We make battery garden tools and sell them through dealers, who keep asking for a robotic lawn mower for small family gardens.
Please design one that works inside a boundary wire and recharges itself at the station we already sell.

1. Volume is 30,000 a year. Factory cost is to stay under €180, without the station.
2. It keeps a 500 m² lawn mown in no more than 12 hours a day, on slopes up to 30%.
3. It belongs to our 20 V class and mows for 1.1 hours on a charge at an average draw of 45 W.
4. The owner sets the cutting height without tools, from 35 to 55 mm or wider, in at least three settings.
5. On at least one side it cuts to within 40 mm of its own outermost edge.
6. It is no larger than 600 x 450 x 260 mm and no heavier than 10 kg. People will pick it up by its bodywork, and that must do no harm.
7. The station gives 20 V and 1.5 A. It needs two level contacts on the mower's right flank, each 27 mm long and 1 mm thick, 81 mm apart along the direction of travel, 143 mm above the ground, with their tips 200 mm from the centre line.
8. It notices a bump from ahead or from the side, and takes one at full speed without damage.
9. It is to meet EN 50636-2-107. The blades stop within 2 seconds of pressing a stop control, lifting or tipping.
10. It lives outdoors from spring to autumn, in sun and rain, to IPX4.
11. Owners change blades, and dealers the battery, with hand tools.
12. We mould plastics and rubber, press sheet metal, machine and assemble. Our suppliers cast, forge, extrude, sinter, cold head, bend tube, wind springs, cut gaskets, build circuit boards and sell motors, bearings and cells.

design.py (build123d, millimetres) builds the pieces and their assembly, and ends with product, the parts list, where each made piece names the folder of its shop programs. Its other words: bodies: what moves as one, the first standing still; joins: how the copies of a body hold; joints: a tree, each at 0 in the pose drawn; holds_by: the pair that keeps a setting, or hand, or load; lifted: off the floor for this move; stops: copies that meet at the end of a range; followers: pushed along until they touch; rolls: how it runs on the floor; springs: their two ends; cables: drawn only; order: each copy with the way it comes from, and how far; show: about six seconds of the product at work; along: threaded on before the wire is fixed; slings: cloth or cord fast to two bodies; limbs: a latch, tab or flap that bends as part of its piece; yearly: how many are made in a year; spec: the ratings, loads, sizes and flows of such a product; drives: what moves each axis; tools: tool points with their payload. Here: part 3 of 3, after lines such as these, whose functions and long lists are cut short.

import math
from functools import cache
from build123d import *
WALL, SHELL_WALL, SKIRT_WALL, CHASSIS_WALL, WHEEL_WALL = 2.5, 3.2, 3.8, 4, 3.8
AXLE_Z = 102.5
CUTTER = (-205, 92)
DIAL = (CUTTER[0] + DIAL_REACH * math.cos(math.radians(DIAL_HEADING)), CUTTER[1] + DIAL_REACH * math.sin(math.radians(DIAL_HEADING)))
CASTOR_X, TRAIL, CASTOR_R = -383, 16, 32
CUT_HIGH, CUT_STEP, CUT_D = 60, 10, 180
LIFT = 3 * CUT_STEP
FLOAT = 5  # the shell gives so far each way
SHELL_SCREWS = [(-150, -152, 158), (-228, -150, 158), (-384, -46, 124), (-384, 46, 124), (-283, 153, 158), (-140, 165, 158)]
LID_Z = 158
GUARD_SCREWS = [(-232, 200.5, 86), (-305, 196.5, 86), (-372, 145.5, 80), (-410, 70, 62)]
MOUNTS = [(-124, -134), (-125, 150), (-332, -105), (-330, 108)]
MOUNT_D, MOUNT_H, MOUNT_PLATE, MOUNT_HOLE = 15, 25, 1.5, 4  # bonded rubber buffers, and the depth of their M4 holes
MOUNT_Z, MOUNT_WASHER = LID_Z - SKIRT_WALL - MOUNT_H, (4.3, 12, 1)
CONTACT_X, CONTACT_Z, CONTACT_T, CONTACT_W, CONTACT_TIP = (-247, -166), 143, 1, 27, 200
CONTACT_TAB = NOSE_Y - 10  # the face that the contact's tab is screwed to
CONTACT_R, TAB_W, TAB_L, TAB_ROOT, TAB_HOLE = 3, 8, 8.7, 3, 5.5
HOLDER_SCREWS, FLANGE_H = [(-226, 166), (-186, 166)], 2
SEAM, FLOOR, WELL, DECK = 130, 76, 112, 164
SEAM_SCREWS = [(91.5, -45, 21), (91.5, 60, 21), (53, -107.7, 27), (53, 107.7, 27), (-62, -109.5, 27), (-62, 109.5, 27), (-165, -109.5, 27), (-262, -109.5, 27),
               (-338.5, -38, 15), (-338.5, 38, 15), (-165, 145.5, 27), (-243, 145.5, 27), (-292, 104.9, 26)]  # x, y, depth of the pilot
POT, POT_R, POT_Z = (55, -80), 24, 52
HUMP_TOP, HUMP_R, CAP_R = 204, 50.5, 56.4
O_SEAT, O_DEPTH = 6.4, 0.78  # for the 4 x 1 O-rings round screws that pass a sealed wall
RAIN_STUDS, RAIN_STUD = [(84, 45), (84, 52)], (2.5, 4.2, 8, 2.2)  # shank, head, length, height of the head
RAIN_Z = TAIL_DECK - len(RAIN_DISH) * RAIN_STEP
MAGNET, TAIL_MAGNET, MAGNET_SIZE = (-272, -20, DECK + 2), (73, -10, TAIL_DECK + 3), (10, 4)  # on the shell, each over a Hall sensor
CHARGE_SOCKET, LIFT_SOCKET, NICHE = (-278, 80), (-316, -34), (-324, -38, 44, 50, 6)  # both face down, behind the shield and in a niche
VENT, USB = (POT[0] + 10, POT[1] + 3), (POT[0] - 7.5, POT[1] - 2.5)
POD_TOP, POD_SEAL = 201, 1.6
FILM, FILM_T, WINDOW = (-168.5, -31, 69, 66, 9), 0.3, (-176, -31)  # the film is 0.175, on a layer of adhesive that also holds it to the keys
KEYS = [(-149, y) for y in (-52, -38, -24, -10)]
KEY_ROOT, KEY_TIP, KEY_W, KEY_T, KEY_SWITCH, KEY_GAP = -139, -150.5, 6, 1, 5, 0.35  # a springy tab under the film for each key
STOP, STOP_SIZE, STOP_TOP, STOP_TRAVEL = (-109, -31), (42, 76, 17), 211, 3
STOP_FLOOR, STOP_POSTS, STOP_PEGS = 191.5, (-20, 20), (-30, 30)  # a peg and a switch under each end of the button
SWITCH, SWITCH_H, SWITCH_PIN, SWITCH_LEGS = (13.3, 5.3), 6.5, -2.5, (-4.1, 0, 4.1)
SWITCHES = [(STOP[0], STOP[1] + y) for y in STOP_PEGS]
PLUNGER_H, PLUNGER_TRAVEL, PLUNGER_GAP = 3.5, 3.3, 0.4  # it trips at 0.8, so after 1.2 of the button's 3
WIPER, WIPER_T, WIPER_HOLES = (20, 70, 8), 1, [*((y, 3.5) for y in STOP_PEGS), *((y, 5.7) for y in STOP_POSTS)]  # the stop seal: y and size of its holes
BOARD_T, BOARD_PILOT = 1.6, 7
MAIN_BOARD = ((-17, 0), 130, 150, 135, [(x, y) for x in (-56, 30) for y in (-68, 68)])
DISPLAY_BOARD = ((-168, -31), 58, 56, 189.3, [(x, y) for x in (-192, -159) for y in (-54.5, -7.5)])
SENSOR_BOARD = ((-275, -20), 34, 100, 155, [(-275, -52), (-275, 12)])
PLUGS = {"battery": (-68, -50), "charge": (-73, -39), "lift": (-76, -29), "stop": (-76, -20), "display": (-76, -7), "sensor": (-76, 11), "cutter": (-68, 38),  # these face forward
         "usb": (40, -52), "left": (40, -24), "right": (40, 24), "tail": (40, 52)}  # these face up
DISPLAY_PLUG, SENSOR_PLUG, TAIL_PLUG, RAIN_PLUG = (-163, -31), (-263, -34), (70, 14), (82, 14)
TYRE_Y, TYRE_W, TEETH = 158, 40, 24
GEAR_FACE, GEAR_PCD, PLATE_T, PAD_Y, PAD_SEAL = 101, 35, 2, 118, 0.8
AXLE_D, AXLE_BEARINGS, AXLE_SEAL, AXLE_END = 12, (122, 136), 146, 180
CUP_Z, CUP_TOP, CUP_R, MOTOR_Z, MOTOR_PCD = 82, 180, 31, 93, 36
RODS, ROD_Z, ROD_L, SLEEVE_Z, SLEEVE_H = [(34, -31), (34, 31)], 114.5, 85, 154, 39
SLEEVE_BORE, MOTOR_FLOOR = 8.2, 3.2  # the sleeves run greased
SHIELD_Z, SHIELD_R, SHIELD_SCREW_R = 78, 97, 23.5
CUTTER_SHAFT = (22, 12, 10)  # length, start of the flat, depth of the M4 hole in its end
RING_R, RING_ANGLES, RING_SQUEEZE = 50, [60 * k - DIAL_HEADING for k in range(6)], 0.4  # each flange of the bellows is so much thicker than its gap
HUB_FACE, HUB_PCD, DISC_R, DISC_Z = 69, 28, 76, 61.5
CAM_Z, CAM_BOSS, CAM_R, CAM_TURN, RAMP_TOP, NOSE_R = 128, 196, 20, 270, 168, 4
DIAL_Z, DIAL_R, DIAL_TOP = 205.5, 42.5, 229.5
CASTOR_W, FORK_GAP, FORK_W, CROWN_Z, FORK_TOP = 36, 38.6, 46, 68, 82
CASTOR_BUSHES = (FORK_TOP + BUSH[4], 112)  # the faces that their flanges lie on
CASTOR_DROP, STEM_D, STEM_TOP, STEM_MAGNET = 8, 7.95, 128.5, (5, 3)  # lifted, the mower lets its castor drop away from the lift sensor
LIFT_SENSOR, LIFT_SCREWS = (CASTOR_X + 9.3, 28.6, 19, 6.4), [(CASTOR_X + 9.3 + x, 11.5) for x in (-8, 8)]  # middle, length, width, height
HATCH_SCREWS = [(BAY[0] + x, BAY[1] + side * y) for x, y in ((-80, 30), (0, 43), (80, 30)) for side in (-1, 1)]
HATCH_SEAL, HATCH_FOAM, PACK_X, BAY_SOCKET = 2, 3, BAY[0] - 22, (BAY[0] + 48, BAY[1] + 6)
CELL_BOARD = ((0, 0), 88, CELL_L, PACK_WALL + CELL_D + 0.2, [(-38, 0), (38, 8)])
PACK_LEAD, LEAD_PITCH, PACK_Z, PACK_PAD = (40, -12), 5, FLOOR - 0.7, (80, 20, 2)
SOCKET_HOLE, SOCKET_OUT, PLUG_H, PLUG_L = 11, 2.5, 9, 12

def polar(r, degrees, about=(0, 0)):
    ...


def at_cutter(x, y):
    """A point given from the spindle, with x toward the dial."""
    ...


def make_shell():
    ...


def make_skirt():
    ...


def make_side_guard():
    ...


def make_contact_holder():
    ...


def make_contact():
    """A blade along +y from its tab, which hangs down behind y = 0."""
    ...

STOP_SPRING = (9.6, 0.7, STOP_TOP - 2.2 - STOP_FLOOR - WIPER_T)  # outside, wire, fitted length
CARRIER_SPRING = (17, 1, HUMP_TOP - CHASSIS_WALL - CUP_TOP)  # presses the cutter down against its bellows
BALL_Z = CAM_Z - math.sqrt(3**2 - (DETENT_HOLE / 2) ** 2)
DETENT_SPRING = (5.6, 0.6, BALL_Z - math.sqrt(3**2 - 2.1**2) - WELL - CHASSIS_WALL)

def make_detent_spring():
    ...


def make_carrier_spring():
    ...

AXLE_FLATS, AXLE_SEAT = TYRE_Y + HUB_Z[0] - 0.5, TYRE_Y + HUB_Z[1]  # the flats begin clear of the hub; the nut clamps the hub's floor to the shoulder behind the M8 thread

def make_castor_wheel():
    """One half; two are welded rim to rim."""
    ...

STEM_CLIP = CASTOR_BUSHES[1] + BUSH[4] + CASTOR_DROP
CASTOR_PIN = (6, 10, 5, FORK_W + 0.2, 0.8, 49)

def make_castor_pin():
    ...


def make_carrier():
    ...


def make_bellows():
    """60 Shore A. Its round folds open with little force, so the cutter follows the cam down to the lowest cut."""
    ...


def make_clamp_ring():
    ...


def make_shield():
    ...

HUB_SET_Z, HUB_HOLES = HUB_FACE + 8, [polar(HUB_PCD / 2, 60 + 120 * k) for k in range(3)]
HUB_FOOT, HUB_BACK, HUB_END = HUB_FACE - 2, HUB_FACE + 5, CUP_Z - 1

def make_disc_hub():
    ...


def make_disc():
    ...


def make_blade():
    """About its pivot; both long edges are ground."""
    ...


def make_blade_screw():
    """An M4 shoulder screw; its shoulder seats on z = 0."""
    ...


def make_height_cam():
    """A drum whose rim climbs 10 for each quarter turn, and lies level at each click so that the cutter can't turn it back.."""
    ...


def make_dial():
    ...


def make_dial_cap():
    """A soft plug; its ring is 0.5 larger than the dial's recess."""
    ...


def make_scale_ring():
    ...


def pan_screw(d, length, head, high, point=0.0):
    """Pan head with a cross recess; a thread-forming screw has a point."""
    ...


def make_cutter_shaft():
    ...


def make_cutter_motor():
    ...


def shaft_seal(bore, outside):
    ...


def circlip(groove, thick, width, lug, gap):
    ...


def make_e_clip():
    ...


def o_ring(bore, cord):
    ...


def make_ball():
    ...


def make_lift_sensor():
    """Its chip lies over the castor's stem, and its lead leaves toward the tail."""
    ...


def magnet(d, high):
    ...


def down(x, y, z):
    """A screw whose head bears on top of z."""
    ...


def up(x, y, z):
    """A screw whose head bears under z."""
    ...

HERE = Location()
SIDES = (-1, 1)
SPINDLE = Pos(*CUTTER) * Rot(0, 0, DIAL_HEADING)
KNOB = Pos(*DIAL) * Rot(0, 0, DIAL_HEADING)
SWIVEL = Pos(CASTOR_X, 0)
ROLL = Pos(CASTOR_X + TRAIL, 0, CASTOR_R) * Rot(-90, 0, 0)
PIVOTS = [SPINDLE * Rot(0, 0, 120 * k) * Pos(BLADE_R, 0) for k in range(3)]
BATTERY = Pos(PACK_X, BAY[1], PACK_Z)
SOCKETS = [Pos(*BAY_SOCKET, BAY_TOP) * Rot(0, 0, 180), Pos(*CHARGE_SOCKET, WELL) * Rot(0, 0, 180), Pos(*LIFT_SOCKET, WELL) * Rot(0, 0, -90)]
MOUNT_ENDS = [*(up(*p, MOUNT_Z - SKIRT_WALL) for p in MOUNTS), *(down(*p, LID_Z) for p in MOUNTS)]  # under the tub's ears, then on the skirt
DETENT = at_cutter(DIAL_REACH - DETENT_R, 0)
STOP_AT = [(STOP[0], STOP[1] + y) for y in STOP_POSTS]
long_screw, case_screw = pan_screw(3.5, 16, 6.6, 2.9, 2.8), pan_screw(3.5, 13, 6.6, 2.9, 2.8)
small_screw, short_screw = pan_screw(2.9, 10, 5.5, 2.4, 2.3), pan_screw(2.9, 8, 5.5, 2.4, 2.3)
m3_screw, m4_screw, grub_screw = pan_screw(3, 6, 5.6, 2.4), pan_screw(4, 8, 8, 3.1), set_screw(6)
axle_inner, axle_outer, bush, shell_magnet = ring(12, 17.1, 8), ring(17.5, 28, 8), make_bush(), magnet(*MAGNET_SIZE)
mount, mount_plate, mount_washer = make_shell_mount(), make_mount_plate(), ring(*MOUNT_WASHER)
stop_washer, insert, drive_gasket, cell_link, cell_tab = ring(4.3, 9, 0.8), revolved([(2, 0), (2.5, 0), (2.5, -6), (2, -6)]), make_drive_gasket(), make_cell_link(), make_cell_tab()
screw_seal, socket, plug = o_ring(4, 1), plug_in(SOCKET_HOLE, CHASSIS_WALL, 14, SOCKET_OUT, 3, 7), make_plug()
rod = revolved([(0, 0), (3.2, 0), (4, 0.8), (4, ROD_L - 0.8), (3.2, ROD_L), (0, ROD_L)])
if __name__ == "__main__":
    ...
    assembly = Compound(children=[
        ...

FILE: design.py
        SWIVEL * Pos(0, 0, STEM_CLIP) * circlip(7.6, 0.8, 1.5, 3.2, 1.8),  # Stem circlip-1
        SWIVEL * up(0, 0, STEM_TOP) * magnet(*STEM_MAGNET),  # Stem magnet-1
        HERE * make_lift_sensor(),  # Lift sensor-1
        *[down(*p, SEAM + LIFT_SENSOR[3] / 2) * small_screw for p in LIFT_SCREWS],  # Lift sensor screw
        *[ROLL * Rot(turn, 0, 0) * make_castor_wheel() for turn in (0, 180)],  # Castor wheel
        ROLL * Pos(0, 0, -FORK_W / 2) * make_castor_pin(),  # Castor pin-1
        ROLL * Pos(0, 0, CASTOR_PIN[3] - FORK_W / 2 + 0.05) * make_e_clip(),  # Pin clip-1
        *[SPINDLE * Pos(*p, ROD_Z) * rod for p in RODS],  # Guide rod
        SPINDLE * make_carrier(),  # Carrier-1
        SPINDLE * up(0, 0, CUP_Z + WALL + 7) * shaft_seal(8, 22),  # Spindle seal-1
        SPINDLE * up(0, 0, MOTOR_Z) * make_cutter_motor(),  # Cutter motor-1
        SPINDLE * up(0, 0, MOTOR_Z) * make_cutter_shaft(),  # Cutter shaft-1
        *[SPINDLE * up(*polar(MOTOR_PCD / 2, 45 + 90 * k), MOTOR_Z - MOTOR_FLOOR) * m4_screw for k in range(4)],  # Motor screw
        *[SPINDLE * Pos(*polar(MOTOR_PCD / 2, 45 + 90 * k), MOTOR_Z - O_DEPTH / 2) * screw_seal for k in range(4)],  # Motor screw seal
        *[SPINDLE * Pos(*p, CUP_TOP) * make_carrier_spring() for p in RODS],  # Carrier spring
        SPINDLE * make_bellows(),  # Bellows-1
        SPINDLE * make_clamp_ring(),  # Clamp ring-1
        *[SPINDLE * up(*polar(RING_R, a), WELL - 3.5) * small_screw for a in RING_ANGLES],  # Ring screw
        SPINDLE * make_shield(),  # Shield-1
        *[SPINDLE * up(*polar(SHIELD_SCREW_R, 90 * k), SHIELD_Z) * small_screw for k in range(4)],  # Shield screw
        SPINDLE * make_disc_hub(),  # Disc hub-1
        SPINDLE * Pos(9, 0, HUB_SET_Z) * Rot(0, 90, 0) * grub_screw,  # Hub set screw-1
        SPINDLE * up(0, 0, HUB_FOOT) * pan_screw(4, 12, 8, 3.1),  # Hub screw-1
        SPINDLE * make_disc(),  # Disc-1
        *[SPINDLE * up(*p, HUB_FACE - WALL) * m4_screw for p in HUB_HOLES],  # Disc screw
        *[p * up(0, 0, DISC_Z) * insert for p in PIVOTS],  # Blade insert
        *[p * Pos(0, 0, CUT_HIGH) * make_blade() for p in PIVOTS],  # Blade
        *[p * up(0, 0, DISC_Z) * make_blade_screw() for p in PIVOTS],  # Blade screw
        KNOB * make_height_cam(),  # Height cam-1
        Pos(*DETENT, WELL + CHASSIS_WALL) * make_detent_spring(),  # Detent spring-1
        Pos(*DETENT, BALL_Z) * make_ball(),  # Detent ball-1
        KNOB * Pos(0, 0, HUMP_TOP - CHASSIS_WALL + 1.3) * o_ring(14, 2),  # Dial seal-1
        KNOB * make_dial(),  # Dial-1
        KNOB * down(0, 0, DIAL_Z + 12.7) * case_screw,  # Dial screw-1
        KNOB * make_dial_cap(),  # Dial cap-1
        KNOB * make_scale_ring(),  # Scale ring-1
        *[Pos(*p, MOUNT_Z) * mount for p in MOUNTS],  # Shell mount
        *[Pos(*p, MOUNT_Z) * mount_plate for p in MOUNTS],  # Mount foot
        *[up(*p, MOUNT_Z + MOUNT_H) * mount_plate for p in MOUNTS],  # Mount head
        *[end * mount_washer for end in MOUNT_ENDS],  # Mount washer
        *[end * Pos(0, 0, MOUNT_WASHER[2]) * m4_screw for end in MOUNT_ENDS],  # Mount screw
        HERE * make_skirt(),  # Skirt-1
        HERE * make_shell(),  # Shell-1
        *[up(x, y, z - SKIRT_WALL) * case_screw for x, y, z in SHELL_SCREWS],  # Shell screw
        *[Pos(p) * shell_magnet for p in (MAGNET, TAIL_MAGNET)],  # Magnet
        HERE * make_side_guard(),  # Side guard-1
        *[up(x, y, z - 3) * case_screw for x, y, z in GUARD_SCREWS],  # Guard screw
        HERE * make_contact_holder(),  # Contact holder-1
        *[down(*p, LID_Z + FLANGE_H) * small_screw for p in HOLDER_SCREWS],  # Holder screw
        *[Pos(x, CONTACT_TAB, CONTACT_Z) * make_contact() for x in CONTACT_X],  # Contact
        *[Pos(x, CONTACT_TAB - CONTACT_T, CONTACT_Z - TAB_HOLE) * Rot(90, 0, 0) * short_screw for x in CONTACT_X],  # Contact screw
    ])


# ---------------------------------------------------------------- product
def copies(name, *numbers):
    return [f"{name}-{n}" for n in numbers]


def first(name, count):
    return copies(name, *range(1, count + 1))


def put(what, way=None, travel=30, **more):
    step = {"put": [what] if isinstance(what, str) else what, **more}
    return {**step, "from": list(way), "travel": travel} if way else step


def spot(place, *point):
    return [round(v, 2) for v in (place * Pos(*point)).position]


def heading(place):
    return [round(b - a, 4) for a, b in zip(place.position, (place * Pos(1, 0, 0)).position)]


def tapped(pcd, d, pitch):
    return [{"male": False, "d": d, "pitch": pitch, "from": [*polar(pcd / 2, 45 + 90 * k), 0], "to": [*polar(pcd / 2, 45 + 90 * k), -7]} for k in range(4)]


def m4_hole(z0, z1):
    return [{"male": False, "d": 4, "pitch": 0.7, "from": [0, 0, z0], "to": [0, 0, z1]}]


ABOVE, BELOW = (0, 0, 1), (0, 0, -1)
DARK, RED, BLACK, RUBBER = "#3a3a3c plastic", "#d8323a plastic", "#262628 plastic", "black rubber"
MADE = {
    "Shell": ("ASA", "#f2f2f2 plastic"), "Skirt": ("PP", DARK), "Side guard": ("PP", RED), "Contact holder": ("ASA", RED), "Contact": ("brass C260", "nickel"),
    "Tub": ("PP-GF30", DARK), "Cover": ("ASA", DARK), "Main seal": ("silicone", RUBBER), "Hump cap": ("ASA", DARK),
    "Rain stud": ("stainless steel 304", "stainless steel"), "Pod": ("ASA", DARK), "Pod seal": ("rubber EPDM", RUBBER), "Key film": ("PET", "#2e2a2c plastic"),
    "Stop button": ("ASA", RED), "Stop spring": ("stainless steel 304", "stainless steel"), "Stop seal": ("rubber EPDM", RUBBER),
    "Detent spring": ("spring steel", "steel"), "Carrier spring": ("spring steel", "steel"),
    "Main board": ("FR4", "green"), "Display board": ("FR4", "green"), "Sensor board": ("FR4", "green"), "Tail board": ("FR4", "green"), "Cell board": ("FR4", "green"),
    "Heat spreader": ("aluminium 5052-H32", "aluminium"), "Wheel hub": ("cold-heading steel C10C", "zinc steel"),
    "Pack tray": ("PC-ABS V0", BLACK), "Pack lid": ("PC-ABS V0", BLACK), "Pack pad": ("foam", "grey foam"),
    "Cell link": ("nickel silver", "nickel"), "Cell tab": ("nickel silver", "nickel"),
    "Hatch": ("PP-GF30", DARK), "Hatch gasket": ("foam", "black foam"), "Drive gasket": ("rubber EPDM", RUBBER), "Drive housing": ("PA6-GF30", BLACK),
    "Motor plate": ("galvanised steel DX51D", "zinc steel"), "Axle": ("stainless steel 303", "stainless steel"), "Wheel": ("PP-GF30", "#303032 plastic"),
    "Wheel back": ("PP-GF30", BLACK), "Hub cap": ("TPE", "#303032 plastic"), "Tyre": ("TPE", RED), "Castor fork": ("PA6-GF30", BLACK), "Castor wheel": ("PP", BLACK),
    "Castor stem": ("stainless steel 304", "stainless steel"), "Castor pin": ("stainless steel 304", "stainless steel"), "Carrier": ("PP-GF30", BLACK),
    "Bellows": ("rubber EPDM", RUBBER), "Clamp ring": ("PP-GF30", BLACK), "Shield": ("PP-GF30", BLACK), "Disc hub": ("aluminium 6061-T6", "aluminium"),
    "Disc": ("PP-GF30", BLACK), "Blade": ("stainless steel 420", "stainless steel"), "Blade screw": ("stainless steel 304", "stainless steel"),
    "Height cam": ("acetal (POM)", "white plastic"), "Dial": ("ASA", DARK), "Dial cap": ("TPE", DARK), "Scale ring": ("ASA", RED)}
STANDARD = {
    "TAPPING 3.5x16": ["Seam screw"], "TAPPING 3.5x13": ["Pod screw", "Hatch screw", "Plate screw", "Drive screw", "Dial screw", "Shell screw", "Guard screw"],
    "TAPPING 2.9x10": ["Cap screw", "Board screw", "Stop screw", "Ring screw", "Shield screw", "Holder screw", "Lift sensor screw"], "TAPPING 2.9x8": ["Sensor screw", "Display screw", "Contact screw"],
    "ISO7045 M3x6": ["Gearbox screw"], "ISO7045 M4x8": ["Motor screw", "Disc screw", "Mount screw"], "ISO7045 M4x12": ["Hub screw"], "ISO4026 M4x6": ["Hub set screw"], "ISO7040 M8": ["Wheel nut"],
    "ISO7089 M8": ["Wheel washer"], "ISO7089 M4": ["Stop washer"], "INSERT M4x6": ["Blade insert"], "ISO2338 8x85": ["Guide rod"], "DIN6799 5": ["Pin clip"], "BALL 6": ["Detent ball"],
    "ORING 14x2": ["Dial seal"], "ORING 4x1": ["Cap screw seal", "Motor screw seal"], "MAGNET 10x4": ["Magnet"], "MAGNET 5x3": ["Stem magnet"]}
GEAR_MOTOR = "brushless planetary gear motor 42 mm, 18 V, 100:1, 35 rpm, 3 N m, 0.9 A, Hall encoder, 8 shaft with 3 x 3 x 12 key"
CUTTER_MOTOR = "brushless motor 54 mm, 18 V, 60 W, 2800 rpm, 0.2 N m, 4.2 A, Hall sensors, two sealed ball bearings, 8 shaft with flat and M4 hole"
MICROSWITCH = "sealed long-stroke microswitch 13.3 x 5.3 x 6.5, 0.1 A, trips at 0.8 of 3.3 mm, solder"
BUFFER = "rubber buffer mount 15 x 25 M4, two tapped holes, chloroprene, 45 Shore A"
pieces = {name: {"folder": name.lower().replace(" ", "_"), "material": material, "finish": finish} for name, (material, finish) in MADE.items()}
pieces |= {name: {"bought": size} for size, names in STANDARD.items() for name in names}
pieces |= {
    "Cell": {"bought": "lithium-ion cell 18650, 3.6 V, 3.5 Ah, 10 A, nickel-plated steel can", "material": "steel", "finish": "#3f8f6b plastic", "grams": 49},
    "Gearbox": {"bought": GEAR_MOTOR, "material": "steel", "finish": "steel", "grams": 330, "threads": tapped(GEAR_PCD, 3, 0.5)},
    "Drive motor": {"bought": GEAR_MOTOR, "material": "steel", "finish": "grey zinc steel", "grams": 340},
    "Gear shaft": {"bought": GEAR_MOTOR, "material": "steel C45", "finish": "steel", "grams": 11},
    "Cutter motor": {"bought": CUTTER_MOTOR, "material": "steel", "finish": "blackened steel", "grams": 620, "threads": tapped(MOTOR_PCD, 4, 0.7)},
    "Cutter shaft": {"bought": CUTTER_MOTOR, "material": "steel C45", "finish": "steel", "grams": 15, "threads": m4_hole(CUTTER_SHAFT[0], CUTTER_SHAFT[0] - CUTTER_SHAFT[2])},
    "Shell mount": {"bought": BUFFER, "material": "rubber CR", "finish": RUBBER, "grams": 4.8, "flexible": True},
    **{name: {"bought": BUFFER, "material": "zinc steel", "finish": "zinc steel", "grams": 2.3, "threads": m4_hole(0, MOUNT_HOLE)} for name in ("Mount foot", "Mount head")},
    "Mount washer": {"bought": "large or penny washer ISO7093 M4, 12 x 1, zinc steel", "material": "mild steel", "finish": "zinc steel", "grams": 0.77},
    "Stem bush": {"bought": "flanged plain bush 8 x 10 x 10, flange 15, plastic", "material": "filled pa6 with solid lubricant", "finish": "dark grey plastic", "grams": 0.55},
    "Lift sensor": {"bought": "sealed flange-mount Hall switch 28.6 x 19 x 6.4, 5 V, 12 mT, with lead", "material": "pbt", "finish": "black plastic", "grams": 6},
    "Stop switch": {"bought": MICROSWITCH, "material": "pbt", "finish": "black plastic", "grams": 0.7},
    "Switch plunger": {"bought": MICROSWITCH, "material": "pbt", "finish": "red plastic", "grams": 0.02},
    **{f"Axle bearing {race}": {"bought": "sealed deep groove ball bearing 6001-2RS, 12 x 28 x 8", "material": "steel", "finish": "steel", "grams": grams} for race, grams in (("inner", 7), ("outer", 15))},
    "Axle seal": {"bought": "rotary shaft seal 12 x 30 x 7, type A, nbr", "material": "rubber", "finish": RUBBER, "grams": 8},
    "Spindle seal": {"bought": "rotary shaft seal 8 x 22 x 7, type A, nbr", "material": "rubber", "finish": RUBBER, "grams": 4.6},
    "Axle circlip": {"bought": "shaft circlip DIN 471 12 x 1, groove 11.5 x 1.1", "material": "spring steel", "finish": "blackened spring steel", "grams": 0.5},
    "Stem circlip": {"bought": "shaft circlip DIN 471 8 x 0.8, groove 7.6 x 0.9", "material": "stainless spring steel 301", "finish": "stainless steel", "grams": 0.24, "flexible": True},
    "Gap pad": {"bought": "thermal gap pad 20 x 20 x 5, self-adhesive, 3 W/m K", "material": "silicone", "finish": "grey rubber", "grams": 5.6},
    "Power socket": {"bought": "push-in keyed socket for an 11 mm hole, 4-way, 10 A, with lead, IP67", "material": "TPE", "finish": "black plastic", "grams": 4},
    "Power plug": {"bought": "keyed right-angle plug, 4-way, 10 A, IP67", "material": "TPE", "finish": "black plastic", "grams": 4},
    "Vent": {"bought": "push-in membrane vent for a 12 mm hole, IP67", "material": "TPE", "finish": "black plastic", "grams": 1.5},
    "Service socket": {"bought": "push-in USB-A socket with sealing cap and lead, IP67", "material": "TPE", "finish": "black plastic", "grams": 12}}
pieces["Key film"]["flexible"] = True
pieces["Pin clip"]["finish"] = "stainless steel"
pieces["Axle"]["threads"] = [{"male": True, "d": 8, "pitch": 1.25, "from": [0, 0, AXLE_END], "to": [0, 0, AXLE_SEAT + 2]}]
pieces["Blade screw"]["threads"] = [{"male": True, "d": 4, "pitch": 0.7, "from": [0, 0, -6], "to": [0, 0, -1.2]}]
pieces["Disc hub"]["threads"] = [{"male": False, "d": 4, "pitch": 0.7, "from": [10, 0, HUB_SET_Z], "to": [3.5, 0, HUB_SET_Z]},
                                 *[{"male": False, "d": 4, "pitch": 0.7, "from": [*p, HUB_FACE], "to": [*p, HUB_FACE + 5]} for p in HUB_HOLES]]


def drive_steps(n):
    out, back = (0, SIDES[n - 1], 0), (0, -SIDES[n - 1], 0)
    bearing = lambda k: [f"Axle bearing inner-{2 * n - 2 + k}", f"Axle bearing outer-{2 * n - 2 + k}"]
    four = range(4 * n - 3, 4 * n + 1)
    return [
        {"group": f"axle {n}", "steps": [put(f"Axle-{n}"), put(bearing(1), out, 65)]},
        {"group": f"gear motor {n}", "steps": [put([f"Gearbox-{n}", f"Drive motor-{n}", f"Gear shaft-{n}"]), put(f"Motor plate-{n}", out), put(copies("Gearbox screw", *four), out)]},
        {"group": f"drive {n}", "steps": [  # the axle's own bearings place it; the keyed gear shaft slides in last
            put(f"Drive housing-{n}"), put(f"@axle {n}", back, 85), put(bearing(2), out, 50), put(f"Axle circlip-{n}", out, 45), put(f"Axle seal-{n}", out, 45),
            put(f"@gear motor {n}", back), put(copies("Plate screw", 2 * n - 1, 2 * n), back, 120), put(f"Drive gasket-{n}", back, 125)]},
        put(f"@drive {n}", out, 130), put(copies("Drive screw", *four), out, 70)]


def wheel_steps(n):
    out = (0, SIDES[n - 1], 0)
    return [{"group": f"wheel {n}", "steps": [put(f"Wheel hub-{n}"), put(f"Wheel-{n}", out, 50), put(f"Tyre-{n}", out, 50), put(f"Wheel back-{n}", (0, -SIDES[n - 1], 0))]},
            put(f"@wheel {n}", out, 60), put(f"Wheel washer-{n}", out), put(f"Wheel nut-{n}", out), put(f"Hub cap-{n}", out)]


def wheel_body(n):
    return [f"{name}-{n}" for name in ("Gear shaft", "Axle", "Axle circlip", "Wheel hub", "Wheel", "Tyre", "Wheel back", "Wheel washer", "Wheel nut", "Hub cap")] + copies("Axle bearing inner", 2 * n - 1, 2 * n)


def lead(d, colour, *corners):
    """A cable past corners (x, y, z) of the chassis, or (x, y, z, body), each rounded to 3.3 diameters."""
    spots, radius = [Vector(*p[:3]) for p in corners], 3.3 * d
    runs, through = [(b - a).normalized() for a, b in zip(spots, spots[1:])], []
    for corner, p, u, v in zip(corners, spots, runs[:1] + runs, runs + runs[-1:]):
        half = math.radians(u.get_angle(v)) / 2
        back, sag = radius * math.tan(half), radius / math.cos(half) - radius
        bend = [(p - u * back, u), (p + (v - u).normalized() * sag, (u + v).normalized()), (p + v * back, v)] if half > 0.01 else [(p, u)]
        through += [[corner[3] if corner[3:] else "chassis", [round(c, 2) for c in at], [round(c, 3) for c in way]] for at, way in bend]
    return {"d": d, "finish": f"{colour} rubber", "through": through}


def into(plug, over=157):
    """The bend down into an upright plug of the main board."""
    return [(*PLUGS[plug], over), (*PLUGS[plug], MAIN_BOARD[3] + BOARD_T)]


def level_into(plug, dy=0.0, start=-100):
    """The level run into a plug on the main board's front edge."""
    x, y = PLUGS[plug]
    return [(each, y + dy, MAIN_BOARD[3] + BOARD_T + 3) for each in (start, x)]


def plug_end(n, side=0, out=0):
    """A point on the lead of a power plug, so far out from its mouth."""
    return spot(SOCKETS[n - 1], side, -PLUG_L - out, -SOCKET_OUT - PLUG_H / 2)


def socket_end(n, x=0, y=0):
    return spot(SOCKETS[n - 1], x, y, CHASSIS_WALL + 3)


def pack_lead(side, colour):
    """A hook round the plug, so that the pack can lie beside its bay."""
    x, y, z = spot(BATTERY, PACK_LEAD[0], PACK_LEAD[1] - side * LEAD_PITCH / 2, CELL_BOARD[3] + BOARD_T + 1.3)
    turn, back = BAY_SOCKET[0] + 19 + side * 1.3, plug_end(1, side * 1.3, 13 + side * 1.3)
    return lead(2.4, colour, (x, y, z), (turn, y, z), (turn, back[1], back[2]), back, plug_end(1, side * 1.3))


def charging_lead(x, side, colour):
    """In through the skirt, down beside the tub and under its flange."""
    fall = (-257 - 2 * side, 161, 146)
    on_shell = [(x, CONTACT_TAB - 2.2, CONTACT_Z - 3.5), (x, 175, 146), (x, 163 - side, 146), fall]
    return lead(1.9, colour, *[(*p, "shell") for p in on_shell], (*fall[:2], 105), plug_end(2, side, 20), plug_end(2, side))


def stop_leg(n, leg, z=DECK - 4.5):
    x, y = SWITCHES[n - 1]
    return x + SWITCH_PIN + SWITCH_LEGS[leg], y, z


product = {
    "name": "Robotic lawn mower",
    "yearly": 30000,
    "pieces": pieces,
    "bodies": {
        "chassis": ["Tub-1"], "left wheel": wheel_body(1), "right wheel": wheel_body(2),
        "castor": ["Castor fork-1", "Castor stem-1", "Stem circlip-1", "Castor pin-1", "Pin clip-1", "Stem magnet-1"], "castor wheel": first("Castor wheel", 2),
        "carrier": ["Carrier-1", "Spindle seal-1", "Cutter motor-1", "Shield-1", *first("Motor screw", 4), *first("Motor screw seal", 4), *first("Shield screw", 4)],
        "disc": ["Cutter shaft-1", "Disc hub-1", "Hub set screw-1", "Hub screw-1", "Disc-1", *first("Disc screw", 3), *first("Blade insert", 3), *first("Blade screw", 3)],
        **{f"blade {n}": [f"Blade-{n}"] for n in (1, 2, 3)},
        "dial": ["Height cam-1", "Dial-1", "Dial screw-1", "Dial cap-1", "Scale ring-1"], "detent": ["Detent ball-1"],
        "button": ["Stop button-1", *first("Stop washer", 2), *first("Stop screw", 2)], **{f"plunger {n}": [f"Switch plunger-{n}"] for n in (1, 2)},
        "shell": ["Skirt-1", "Shell-1", *first("Magnet", 2), "Side guard-1", "Contact holder-1", *first("Shell screw", 6), *first("Guard screw", 4), *first("Holder screw", 2), *first("Contact", 2), *first("Contact screw", 2),
                  *first("Mount head", 4), *copies("Mount washer", 5, 6, 7, 8), *copies("Mount screw", 5, 6, 7, 8)]},
    "joins": [  # plastics are welded ultrasonically, the cells' strips by spot welds
        *[[f"Axle bearing outer-{k}", f"Drive housing-{(k + 1) // 2}", "press"] for k in range(1, 5)], *[[f"Axle bearing inner-{k}", f"Axle-{(k + 1) // 2}", "press"] for k in range(1, 5)],
        *[[f"{a}-{n}", f"{b}-{n}", how] for n in (1, 2) for a, b, how in (("Axle seal", "Drive housing", "press"), ("Wheel", "Wheel hub", "overmould"), ("Tyre", "Wheel", "overmould"), ("Wheel back", "Wheel", "weld"), ("Hub cap", "Wheel", "press"), ("Axle circlip", "Axle", "snap"))],
        *[[f"{a}-{n}", b, "press"] for n in (1, 2) for a, b in (("Stem bush", "Tub-1"), ("Guide rod", "Tub-1"), ("Rain stud", "Cover-1"))],
        ["Castor stem-1", "Castor fork-1", "press"], ["Stem circlip-1", "Castor stem-1", "snap"], ["Pin clip-1", "Castor pin-1", "snap"], ["Spindle seal-1", "Carrier-1", "press"],
        *[[c, "Disc-1", "press"] for c in first("Blade insert", 3)],  # knurled, and sunk in hot
        *[[f"Power plug-{n}", f"Power socket-{n}", "press"] for n in (1, 2, 3)],  # they are keyed and latch
        ["Stop seal-1", "Pod-1", "glue"], ["Pack pad-1", "Pack lid-1", "glue"], ["Dial cap-1", "Dial-1", "press"], ["Scale ring-1", "Dial-1", "glue"], ["Key film-1", "Pod-1", "glue"],
        *[[c, "Heat spreader-1", "glue"] for c in first("Gap pad", 3)], *[[c, "Shell-1", "glue"] for c in first("Magnet", 2)], ["Stem magnet-1", "Castor stem-1", "glue"],
        *[[c, "Tub-1", "snap"] for c in [*first("Power socket", 3), "Vent-1", "Service socket-1"]],
        ["Pack lid-1", "Pack tray-1", "weld"], ["Castor wheel-1", "Castor wheel-2", "weld"], *[[c, "Cell board-1", "solder"] for c in first("Cell link", 4) + first("Cell tab", 2)],
        *[[f"Cell link-{k}", f"Cell-{k + j}", "weld"] for k in range(1, 5) for j in (0, 1)], ["Cell tab-1", "Cell-1", "weld"], ["Cell tab-2", "Cell-5", "weld"]],

    "joints": [
        *[{"name": f"{name} wheel", "type": "hinge", "on": "chassis", "moves": f"{name} wheel", "at": [0, side * TYRE_Y, AXLE_Z], "axis": [0, -1, 0]} for name, side in zip(("left", "right"), SIDES)],
        {"name": "castor swivel", "type": "turn-slide", "on": "chassis", "moves": "castor", "at": [CASTOR_X, 0, CASTOR_BUSHES[0]], "axis": ABOVE, "range": [-CASTOR_DROP, 0], "holds_by": "load", "lifted": True},
        {"name": "castor roll", "type": "hinge", "on": "castor", "moves": "castor wheel", "at": spot(ROLL), "axis": [0, -1, 0]},
        {"name": "height dial", "type": "hinge", "on": "chassis", "moves": "dial", "at": [*DIAL, HUMP_TOP], "axis": ABOVE, "range": [0, CAM_TURN], "holds_by": ["Detent ball-1", "Height cam-1"]},
        {"name": "detent", "type": "slide", "on": "chassis", "moves": "detent", "at": [*DETENT, BALL_Z], "axis": ABOVE, "range": [-1.35, 0]},
        {"name": "cutter lift", "type": "slide", "on": "chassis", "moves": "carrier", "at": [*at_cutter(*RODS[0]), SLEEVE_Z], "axis": ABOVE, "range": [-LIFT - 0.5, 0.5]},  # the cam uses 30 of it
        {"name": "spindle", "type": "hinge", "on": "carrier", "moves": "disc", "at": [*CUTTER, MOTOR_Z], "axis": ABOVE},
        *[{"name": f"blade {n}", "type": "hinge", "on": "disc", "moves": f"blade {n}", "at": spot(p, 0, 0, CUT_HIGH), "axis": ABOVE} for n, p in enumerate(PIVOTS, 1)],
        {"name": "stop button", "type": "slide", "on": "chassis", "moves": "button", "at": [*STOP, STOP_FLOOR], "axis": BELOW, "range": [0, STOP_TRAVEL]},
        *[{"name": f"stop switch {n}", "type": "slide", "on": "chassis", "moves": f"plunger {n}", "at": [*p, DECK + SWITCH_H], "axis": BELOW, "range": [0, PLUNGER_TRAVEL]} for n, p in enumerate(SWITCHES, 1)],
        # The shell stands on four rubber buffers, and gives sideways and a little upward as well
        {"name": "shell float", "type": "slide", "on": "chassis", "moves": "shell", "at": [*MOUNTS[0], LID_Z], "axis": [1, 0, 0], "range": [-FLOAT, FLOAT]}],
    "stops": [{"joint": "height dial", "at": at, "between": ["Height cam-1", "Carrier-1"]} for at in (0, CAM_TURN)]
    + [{"joint": "shell float", "at": at, "between": [piece, "Cover-1"]} for at, piece in ((-FLOAT, "Shell-1"), (FLOAT, "Skirt-1"))]
    + [{"joint": "castor swivel.slide", "at": 0, "between": ["Castor fork-1", "Stem bush-1"]}, {"joint": "castor swivel.slide", "at": -CASTOR_DROP, "between": ["Stem circlip-1", "Stem bush-2"]}]
    + [{"joint": "stop button", "at": 0, "between": ["Stop washer-1", "Pod-1"]}, {"joint": "stop button", "at": STOP_TRAVEL, "between": ["Stop button-1", "Pod-1"]}],
    "followers": [{"joint": "cutter lift", "between": ["Carrier-1", "Height cam-1"], "toward": -1}, {"joint": "detent", "between": ["Detent ball-1", "Height cam-1"], "toward": 1},
                  *[{"joint": f"stop switch {n}", "between": [f"Switch plunger-{n}", "Stop button-1"], "toward": -1} for n in (1, 2)]],
    "springs": [{"copy": "Detent spring-1", "from": ["chassis", [*DETENT, WELL + CHASSIS_WALL]], "to": ["detent", [*DETENT, WELL + CHASSIS_WALL + DETENT_SPRING[2]]]},
                *[{"copy": f"Stop spring-{n}", "from": ["chassis", [*p, STOP_FLOOR + WIPER_T]], "to": ["button", [*p, STOP_FLOOR + WIPER_T + STOP_SPRING[2]]]} for n, p in enumerate(STOP_AT, 1)],
                *[{"copy": f"Carrier spring-{n}", "from": ["carrier", spot(SPINDLE, *p, CUP_TOP)], "to": ["chassis", spot(SPINDLE, *p, CUP_TOP + CARRIER_SPRING[2])]} for n, p in enumerate(RODS, 1)],
                *[{"copy": f"Shell mount-{n}", "from": ["chassis", [*p, MOUNT_Z + MOUNT_PLATE]], "to": ["shell", [*p, MOUNT_Z + MOUNT_H - MOUNT_PLATE]]} for n, p in enumerate(MOUNTS, 1)]],  # they bend sideways, about 10 N a mm in all
    "limbs": [{"name": f"key {n}", "of": "Pod-1", "box": [[KEY_TIP - 0.5, y - KEY_W / 2 - 0.5, POD_TOP - 5], [KEY_ROOT, y + KEY_W / 2 + 0.5, POD_TOP]],
               "at": [KEY_ROOT, y, POD_TOP - FILM_T - KEY_T / 2], "axis": [0, -1, 0], "range": [0, 3.5]} for n, (_, y) in enumerate(KEYS, 1)],
    "slings": [["Bellows-1", "chassis", "carrier"]],  # a rubber bellows that is clamped to both and stretches with the lift
    "rolls": {"along": [-1, 0, 0], "wheels": [["left wheel", "Tyre-1"], ["right wheel", "Tyre-2"], ["castor roll", *first("Castor wheel", 2)]]},
    "drives": [*[{"joint": f"{name} wheel", "by": [f"Gearbox-{n}", f"Gear shaft-{n}"], "rated": 3, "peak": 5, "speed": 210} for n, name in ((1, "left"), (2, "right"))],
               {"joint": "spindle", "by": ["Cutter motor-1", "Cutter shaft-1"], "rated": 0.2, "peak": 0.3, "speed": 16800}],
    "tools": [{"on": "Disc-1", "at": [*CUTTER, CUT_HIGH], "payload_kg": 0}],
    #   motor rail, the same behind a soft-start switch and the stop relay, 6 A at full load (9.3 A peak), and measured, so that a welded contact is seen;
    #   logic, from the battery through the power latch, or from the contacts, so that the station wakes a flat mower: 5 V, 1 A, by a converter, and 3.3 V, 0.6 A;
    #   charging, 20 V, 1.5 A, from the two contacts to a step-up and step-down charger that gives 1.2 A, then 21 V.
    # Left and right gear motor: a bridge of six 4 A MOSFETs each, 0.9 A (1.5 A peak); phases and Hall encoder in an eight-core cable.
    # Cutter motor: a bridge of six MOSFETs of 12 A or more, with gate drivers, 4.2 A (6.3 A peak); phases and Hall sensors in an eight-core cable, with a loop for the lift.
    # Stop switches: their closed contacts lie in series in the relay's coil; either one, opened, cuts the motor rail and puts a brake resistor across it.
    # Lift sensor: three cores to a digital input; it opens when the castor has dropped 4. Lifted at the tail, the shell takes its magnet from the tail board.
    # Boundary coils and three-axis bump sensor: sensor board, six cores. Second three-axis sensor and rain studs (two leads, on push-on terminals): tail board, five cores.
    # Keys and digits: display board, seven cores; the first key sets the power latch, and off the mower draws 0.02 mA.
    # Pack, charging contacts and lift sensor each end in a plug, in a sealed socket through the tub. Service socket: its own lead to the USB host port. Tilt sensor and radio: on the main board.
    # Each lead from the cover lies in a loop, and is plugged in with the cover 150 above the tub.
    "cables": [
        *[pack_lead(side, colour) for side, colour in zip(SIDES, ("red", "black"))],
        *[lead(2.4, colour, socket_end(1, y=-side * 2), *level_into("battery", side * 2, BAY_SOCKET[0])) for side, colour in zip(SIDES, ("red", "black"))],
        *[lead(3.5, "black", (9, side * 4, AXLE_Z), (53, side * 4, AXLE_Z), (53, side * 4, 158), *into(name, over=158)) for name, side in zip(("left", "right"), SIDES)],
        lead(5, "black", *[(*at_cutter(x, y), z, "carrier") for x, y, z in ((14, 0, 163), (14, 0, 193), (3, -39, 193), (3, -39, 150))], (-145, 24, 137), *level_into("cutter", start=-110)),
        lead(1.2, "red", stop_leg(1, 2), stop_leg(1, 2, 152), stop_leg(2, 2, 152), stop_leg(2, 2)),
        *[lead(1.2, "red", stop_leg(n, 0), stop_leg(n, 0, 152), (-225, SWITCHES[n - 1][1], 152), (-225, PLUGS["stop"][1] + side, 152), (-125, PLUGS["stop"][1] + side, 152), *level_into("stop", side))
          for n, side in enumerate(SIDES, 1)],
        lead(4, "grey", (*DISPLAY_PLUG, DISPLAY_BOARD[3]), (*DISPLAY_PLUG, 145), (-235, -31, 145), (-235, -75, 145), (-145, -75, 142), *level_into("display", start=-145)),
        lead(4, "grey", (*SENSOR_PLUG, SENSOR_BOARD[3] - BOARD_T), (*SENSOR_PLUG, 128), (-263, -88, 124), (-132, -88, 124), (-132, 11, 128), *level_into("sensor")),
        lead(3.5, "grey", (*TAIL_PLUG, 143), (70, 72, 143), (45, 92, 143), (-45, 92, 143), (-45, 60, 157), *into("tail")),
        *[lead(1.2, "blue", (x, y, RAIN_Z - 8), (x, y, 143 - 2 * (side + 1)), (RAIN_PLUG[0] + side, 28, 143), (RAIN_PLUG[0] + side, RAIN_PLUG[1], 143)) for (x, y), side in zip(RAIN_STUDS, SIDES)],
        charging_lead(CONTACT_X[0], -1, "red"), charging_lead(CONTACT_X[1], 1, "black"),
        lead(4, "black", socket_end(2), (*CHARGE_SOCKET, 135), (-240, 10, 133), (-170, -39, 133), (-125, -39, 133), *level_into("charge")),
        lead(2.5, "black", (LIFT_SENSOR[0] + LIFT_SENSOR[1] / 2, 0, 133.2), (-350, 0, 133.2), (-350, -17, 133.2), (-350, -17, 116), plug_end(3, out=22), plug_end(3)),
        lead(2.5, "black", socket_end(3), (*LIFT_SOCKET, 130), (-285, -22, 118), (-122, -29, 118), *level_into("lift")),
        lead(3.5, "black", (*USB, POT_Z + 20), (*USB, 157), *into("usb"))],
    "order": [
        put("Tub-1"), put(["Vent-1", "Service socket-1", *first("Power socket", 3)], BELOW, 70), *drive_steps(1), *drive_steps(2),
        put("Stem bush-1", BELOW), put("Stem bush-2", ABOVE),
        {"group": "castor", "steps": [put("Castor fork-1"), put("Castor stem-1", BELOW, 100), put("Stem magnet-1", ABOVE), put("@castor wheel", BELOW, 60), put("Castor pin-1", (0, -1, 0), 60), put("Pin clip-1", (-1, 0, 0))]},
        put("@castor", BELOW, 70), put("Stem circlip-1", ABOVE), put("Lift sensor-1", ABOVE), put(first("Lift sensor screw", 2), ABOVE), put("Power plug-3", BELOW, 50),
        put(first("Guide rod", 2), ABOVE), put("Detent spring-1", ABOVE), put("Detent ball-1", ABOVE), put("Height cam-1", ABOVE),
        {"group": "cutter", "steps": [put("Carrier-1"), put("Spindle seal-1", ABOVE, 115), put(first("Motor screw seal", 4), ABOVE, 115), put(["Cutter motor-1", "Cutter shaft-1"], ABOVE, 135), put(first("Motor screw", 4), BELOW),
                                      put("Disc hub-1", BELOW), put("Hub screw-1", BELOW), put("Hub set screw-1", heading(SPINDLE), 40)]},
        put("@cutter", ABOVE, 155), put(first("Carrier spring", 2), ABOVE), put("Bellows-1", BELOW, 60), put("Clamp ring-1", BELOW, 60), put(first("Ring screw", len(RING_ANGLES)), BELOW, 60),
        put("Heat spreader-1", ABOVE), put(first("Gap pad", 3), ABOVE), put("Main board-1", ABOVE), put(first("Board screw", 4), ABOVE),
        {"group": "pod", "steps": [put("Pod-1"), put("Key film-1", ABOVE), put("Stop seal-1", ABOVE), put(first("Stop spring", 2), ABOVE), put("Stop button-1", ABOVE, 45), put(first("Stop washer", 2), BELOW), put(first("Stop screw", 2), BELOW, 40),
                                   put("Display board-1", BELOW, 40), put(first("Display screw", 4), BELOW, 40)]},
        {"group": "cover", "steps": [put("Cover-1"), put(first("Rain stud", 2), ABOVE), *(put([f"Stop switch-{n}", f"Switch plunger-{n}"], ABOVE) for n in (1, 2)), put("Pod seal-1", ABOVE, 50), put("@pod", ABOVE, 50),
                                     put(first("Pod screw", 4), BELOW, 50), put(first("Cap screw seal", 3), ABOVE), put("Hump cap-1", ABOVE), put(first("Cap screw", 3), BELOW, 90),
                                     put(["Sensor board-1", "Tail board-1"], BELOW, 40), put(first("Sensor screw", 4), BELOW, 40)]},
        put("Main seal-1", ABOVE, 90), put("@cover", ABOVE, 100), put(first("Seam screw", len(SEAM_SCREWS)), BELOW, 90),
        put("Dial seal-1", ABOVE), put("Dial-1", ABOVE), put("Dial screw-1", ABOVE), put("Dial cap-1", ABOVE), put("Scale ring-1", ABOVE), *wheel_steps(1), *wheel_steps(2),
        {"group": "shell", "steps": [put("Skirt-1"), put("Side guard-1", BELOW, 80), put(first("Guard screw", 4), BELOW, 80),
                                     *(put([f"{part}-{n}" for part in ("Mount head", "Shell mount", "Mount foot")], BELOW, 140) for n in range(1, 5)),
                                     put(copies("Mount washer", 5, 6, 7, 8), ABOVE), put(copies("Mount screw", 5, 6, 7, 8), ABOVE),
                                     put("@contacts", ABOVE, 60), put(first("Holder screw", 2), ABOVE), put("@bonnet", ABOVE, 170), put(first("Shell screw", 6), BELOW, 150)]},
        put("@shell", ABOVE, 220), put(first("Mount washer", 4), BELOW, 110), put(first("Mount screw", 4), BELOW, 110), put("Power plug-2", BELOW, 90),
        {"group": "battery", "steps": [put("Pack tray-1"), put("@cells", ABOVE), put("Cell board-1", ABOVE), put("Pack lid-1", ABOVE), put("Pack pad-1", ABOVE)]},
        put("@battery", BELOW, 90), put("Power plug-1", BELOW, 90), {"group": "hatch", "steps": [put("Hatch-1"), put("Hatch gasket-1", ABOVE)]}, put("@hatch", BELOW, 70), put(first("Hatch screw", len(HATCH_SCREWS)), BELOW, 70),
        put("Shield-1", BELOW, 70), put(first("Shield screw", 4), BELOW, 70),
        {"group": "disc", "steps": [put("Disc-1"), put(first("Blade insert", 3), BELOW)]},
        put("@disc", BELOW, 60), put(first("Disc screw", 3), BELOW, 60), put(first("Blade", 3), BELOW, 50), put(first("Blade screw", 3), BELOW, 50)],
    "show": [{"move": {"height dial": 180}, "seconds": 1.2}, {"move": {"spindle": 1440, "roll": 450}, "seconds": 2.4, "steady": True},
             {"move": {"shell float": FLOAT}, "seconds": 0.3}, {"move": {"shell float": 0, "castor swivel.turn": 180, "roll": 200, "spindle": 2520}, "seconds": 1.6},
             {"move": {"stop button": STOP_TRAVEL}, "seconds": 0.3}, {"move": {"stop button": 0}, "seconds": 0.3}],
    "spec": {"size": [542, 401, 236], "grams": 8950, "volts": 20, "watts": 45, "ip": 4, "run_hours": 1.1},
}
product["order"][:0] = [
    {"group": "contacts", "steps": [put("Contact holder-1"), put(first("Contact", 2), (0, -1, 0), 40), put(first("Contact screw", 2), (0, -1, 0), 40)]},
    {"group": "bonnet", "steps": [put("Shell-1"), put(first("Magnet", 2), BELOW)]},
    {"group": "castor wheel", "steps": [put("Castor wheel-1"), put("Castor wheel-2", (0, -1, 0))]},
    {"group": "cells", "steps": [put(first("Cell", 5)), put(["Cell link-1", "Cell link-3", "Cell tab-2"], (0, 1, 0)), put(["Cell link-2", "Cell link-4", "Cell tab-1"], (0, -1, 0))]}]
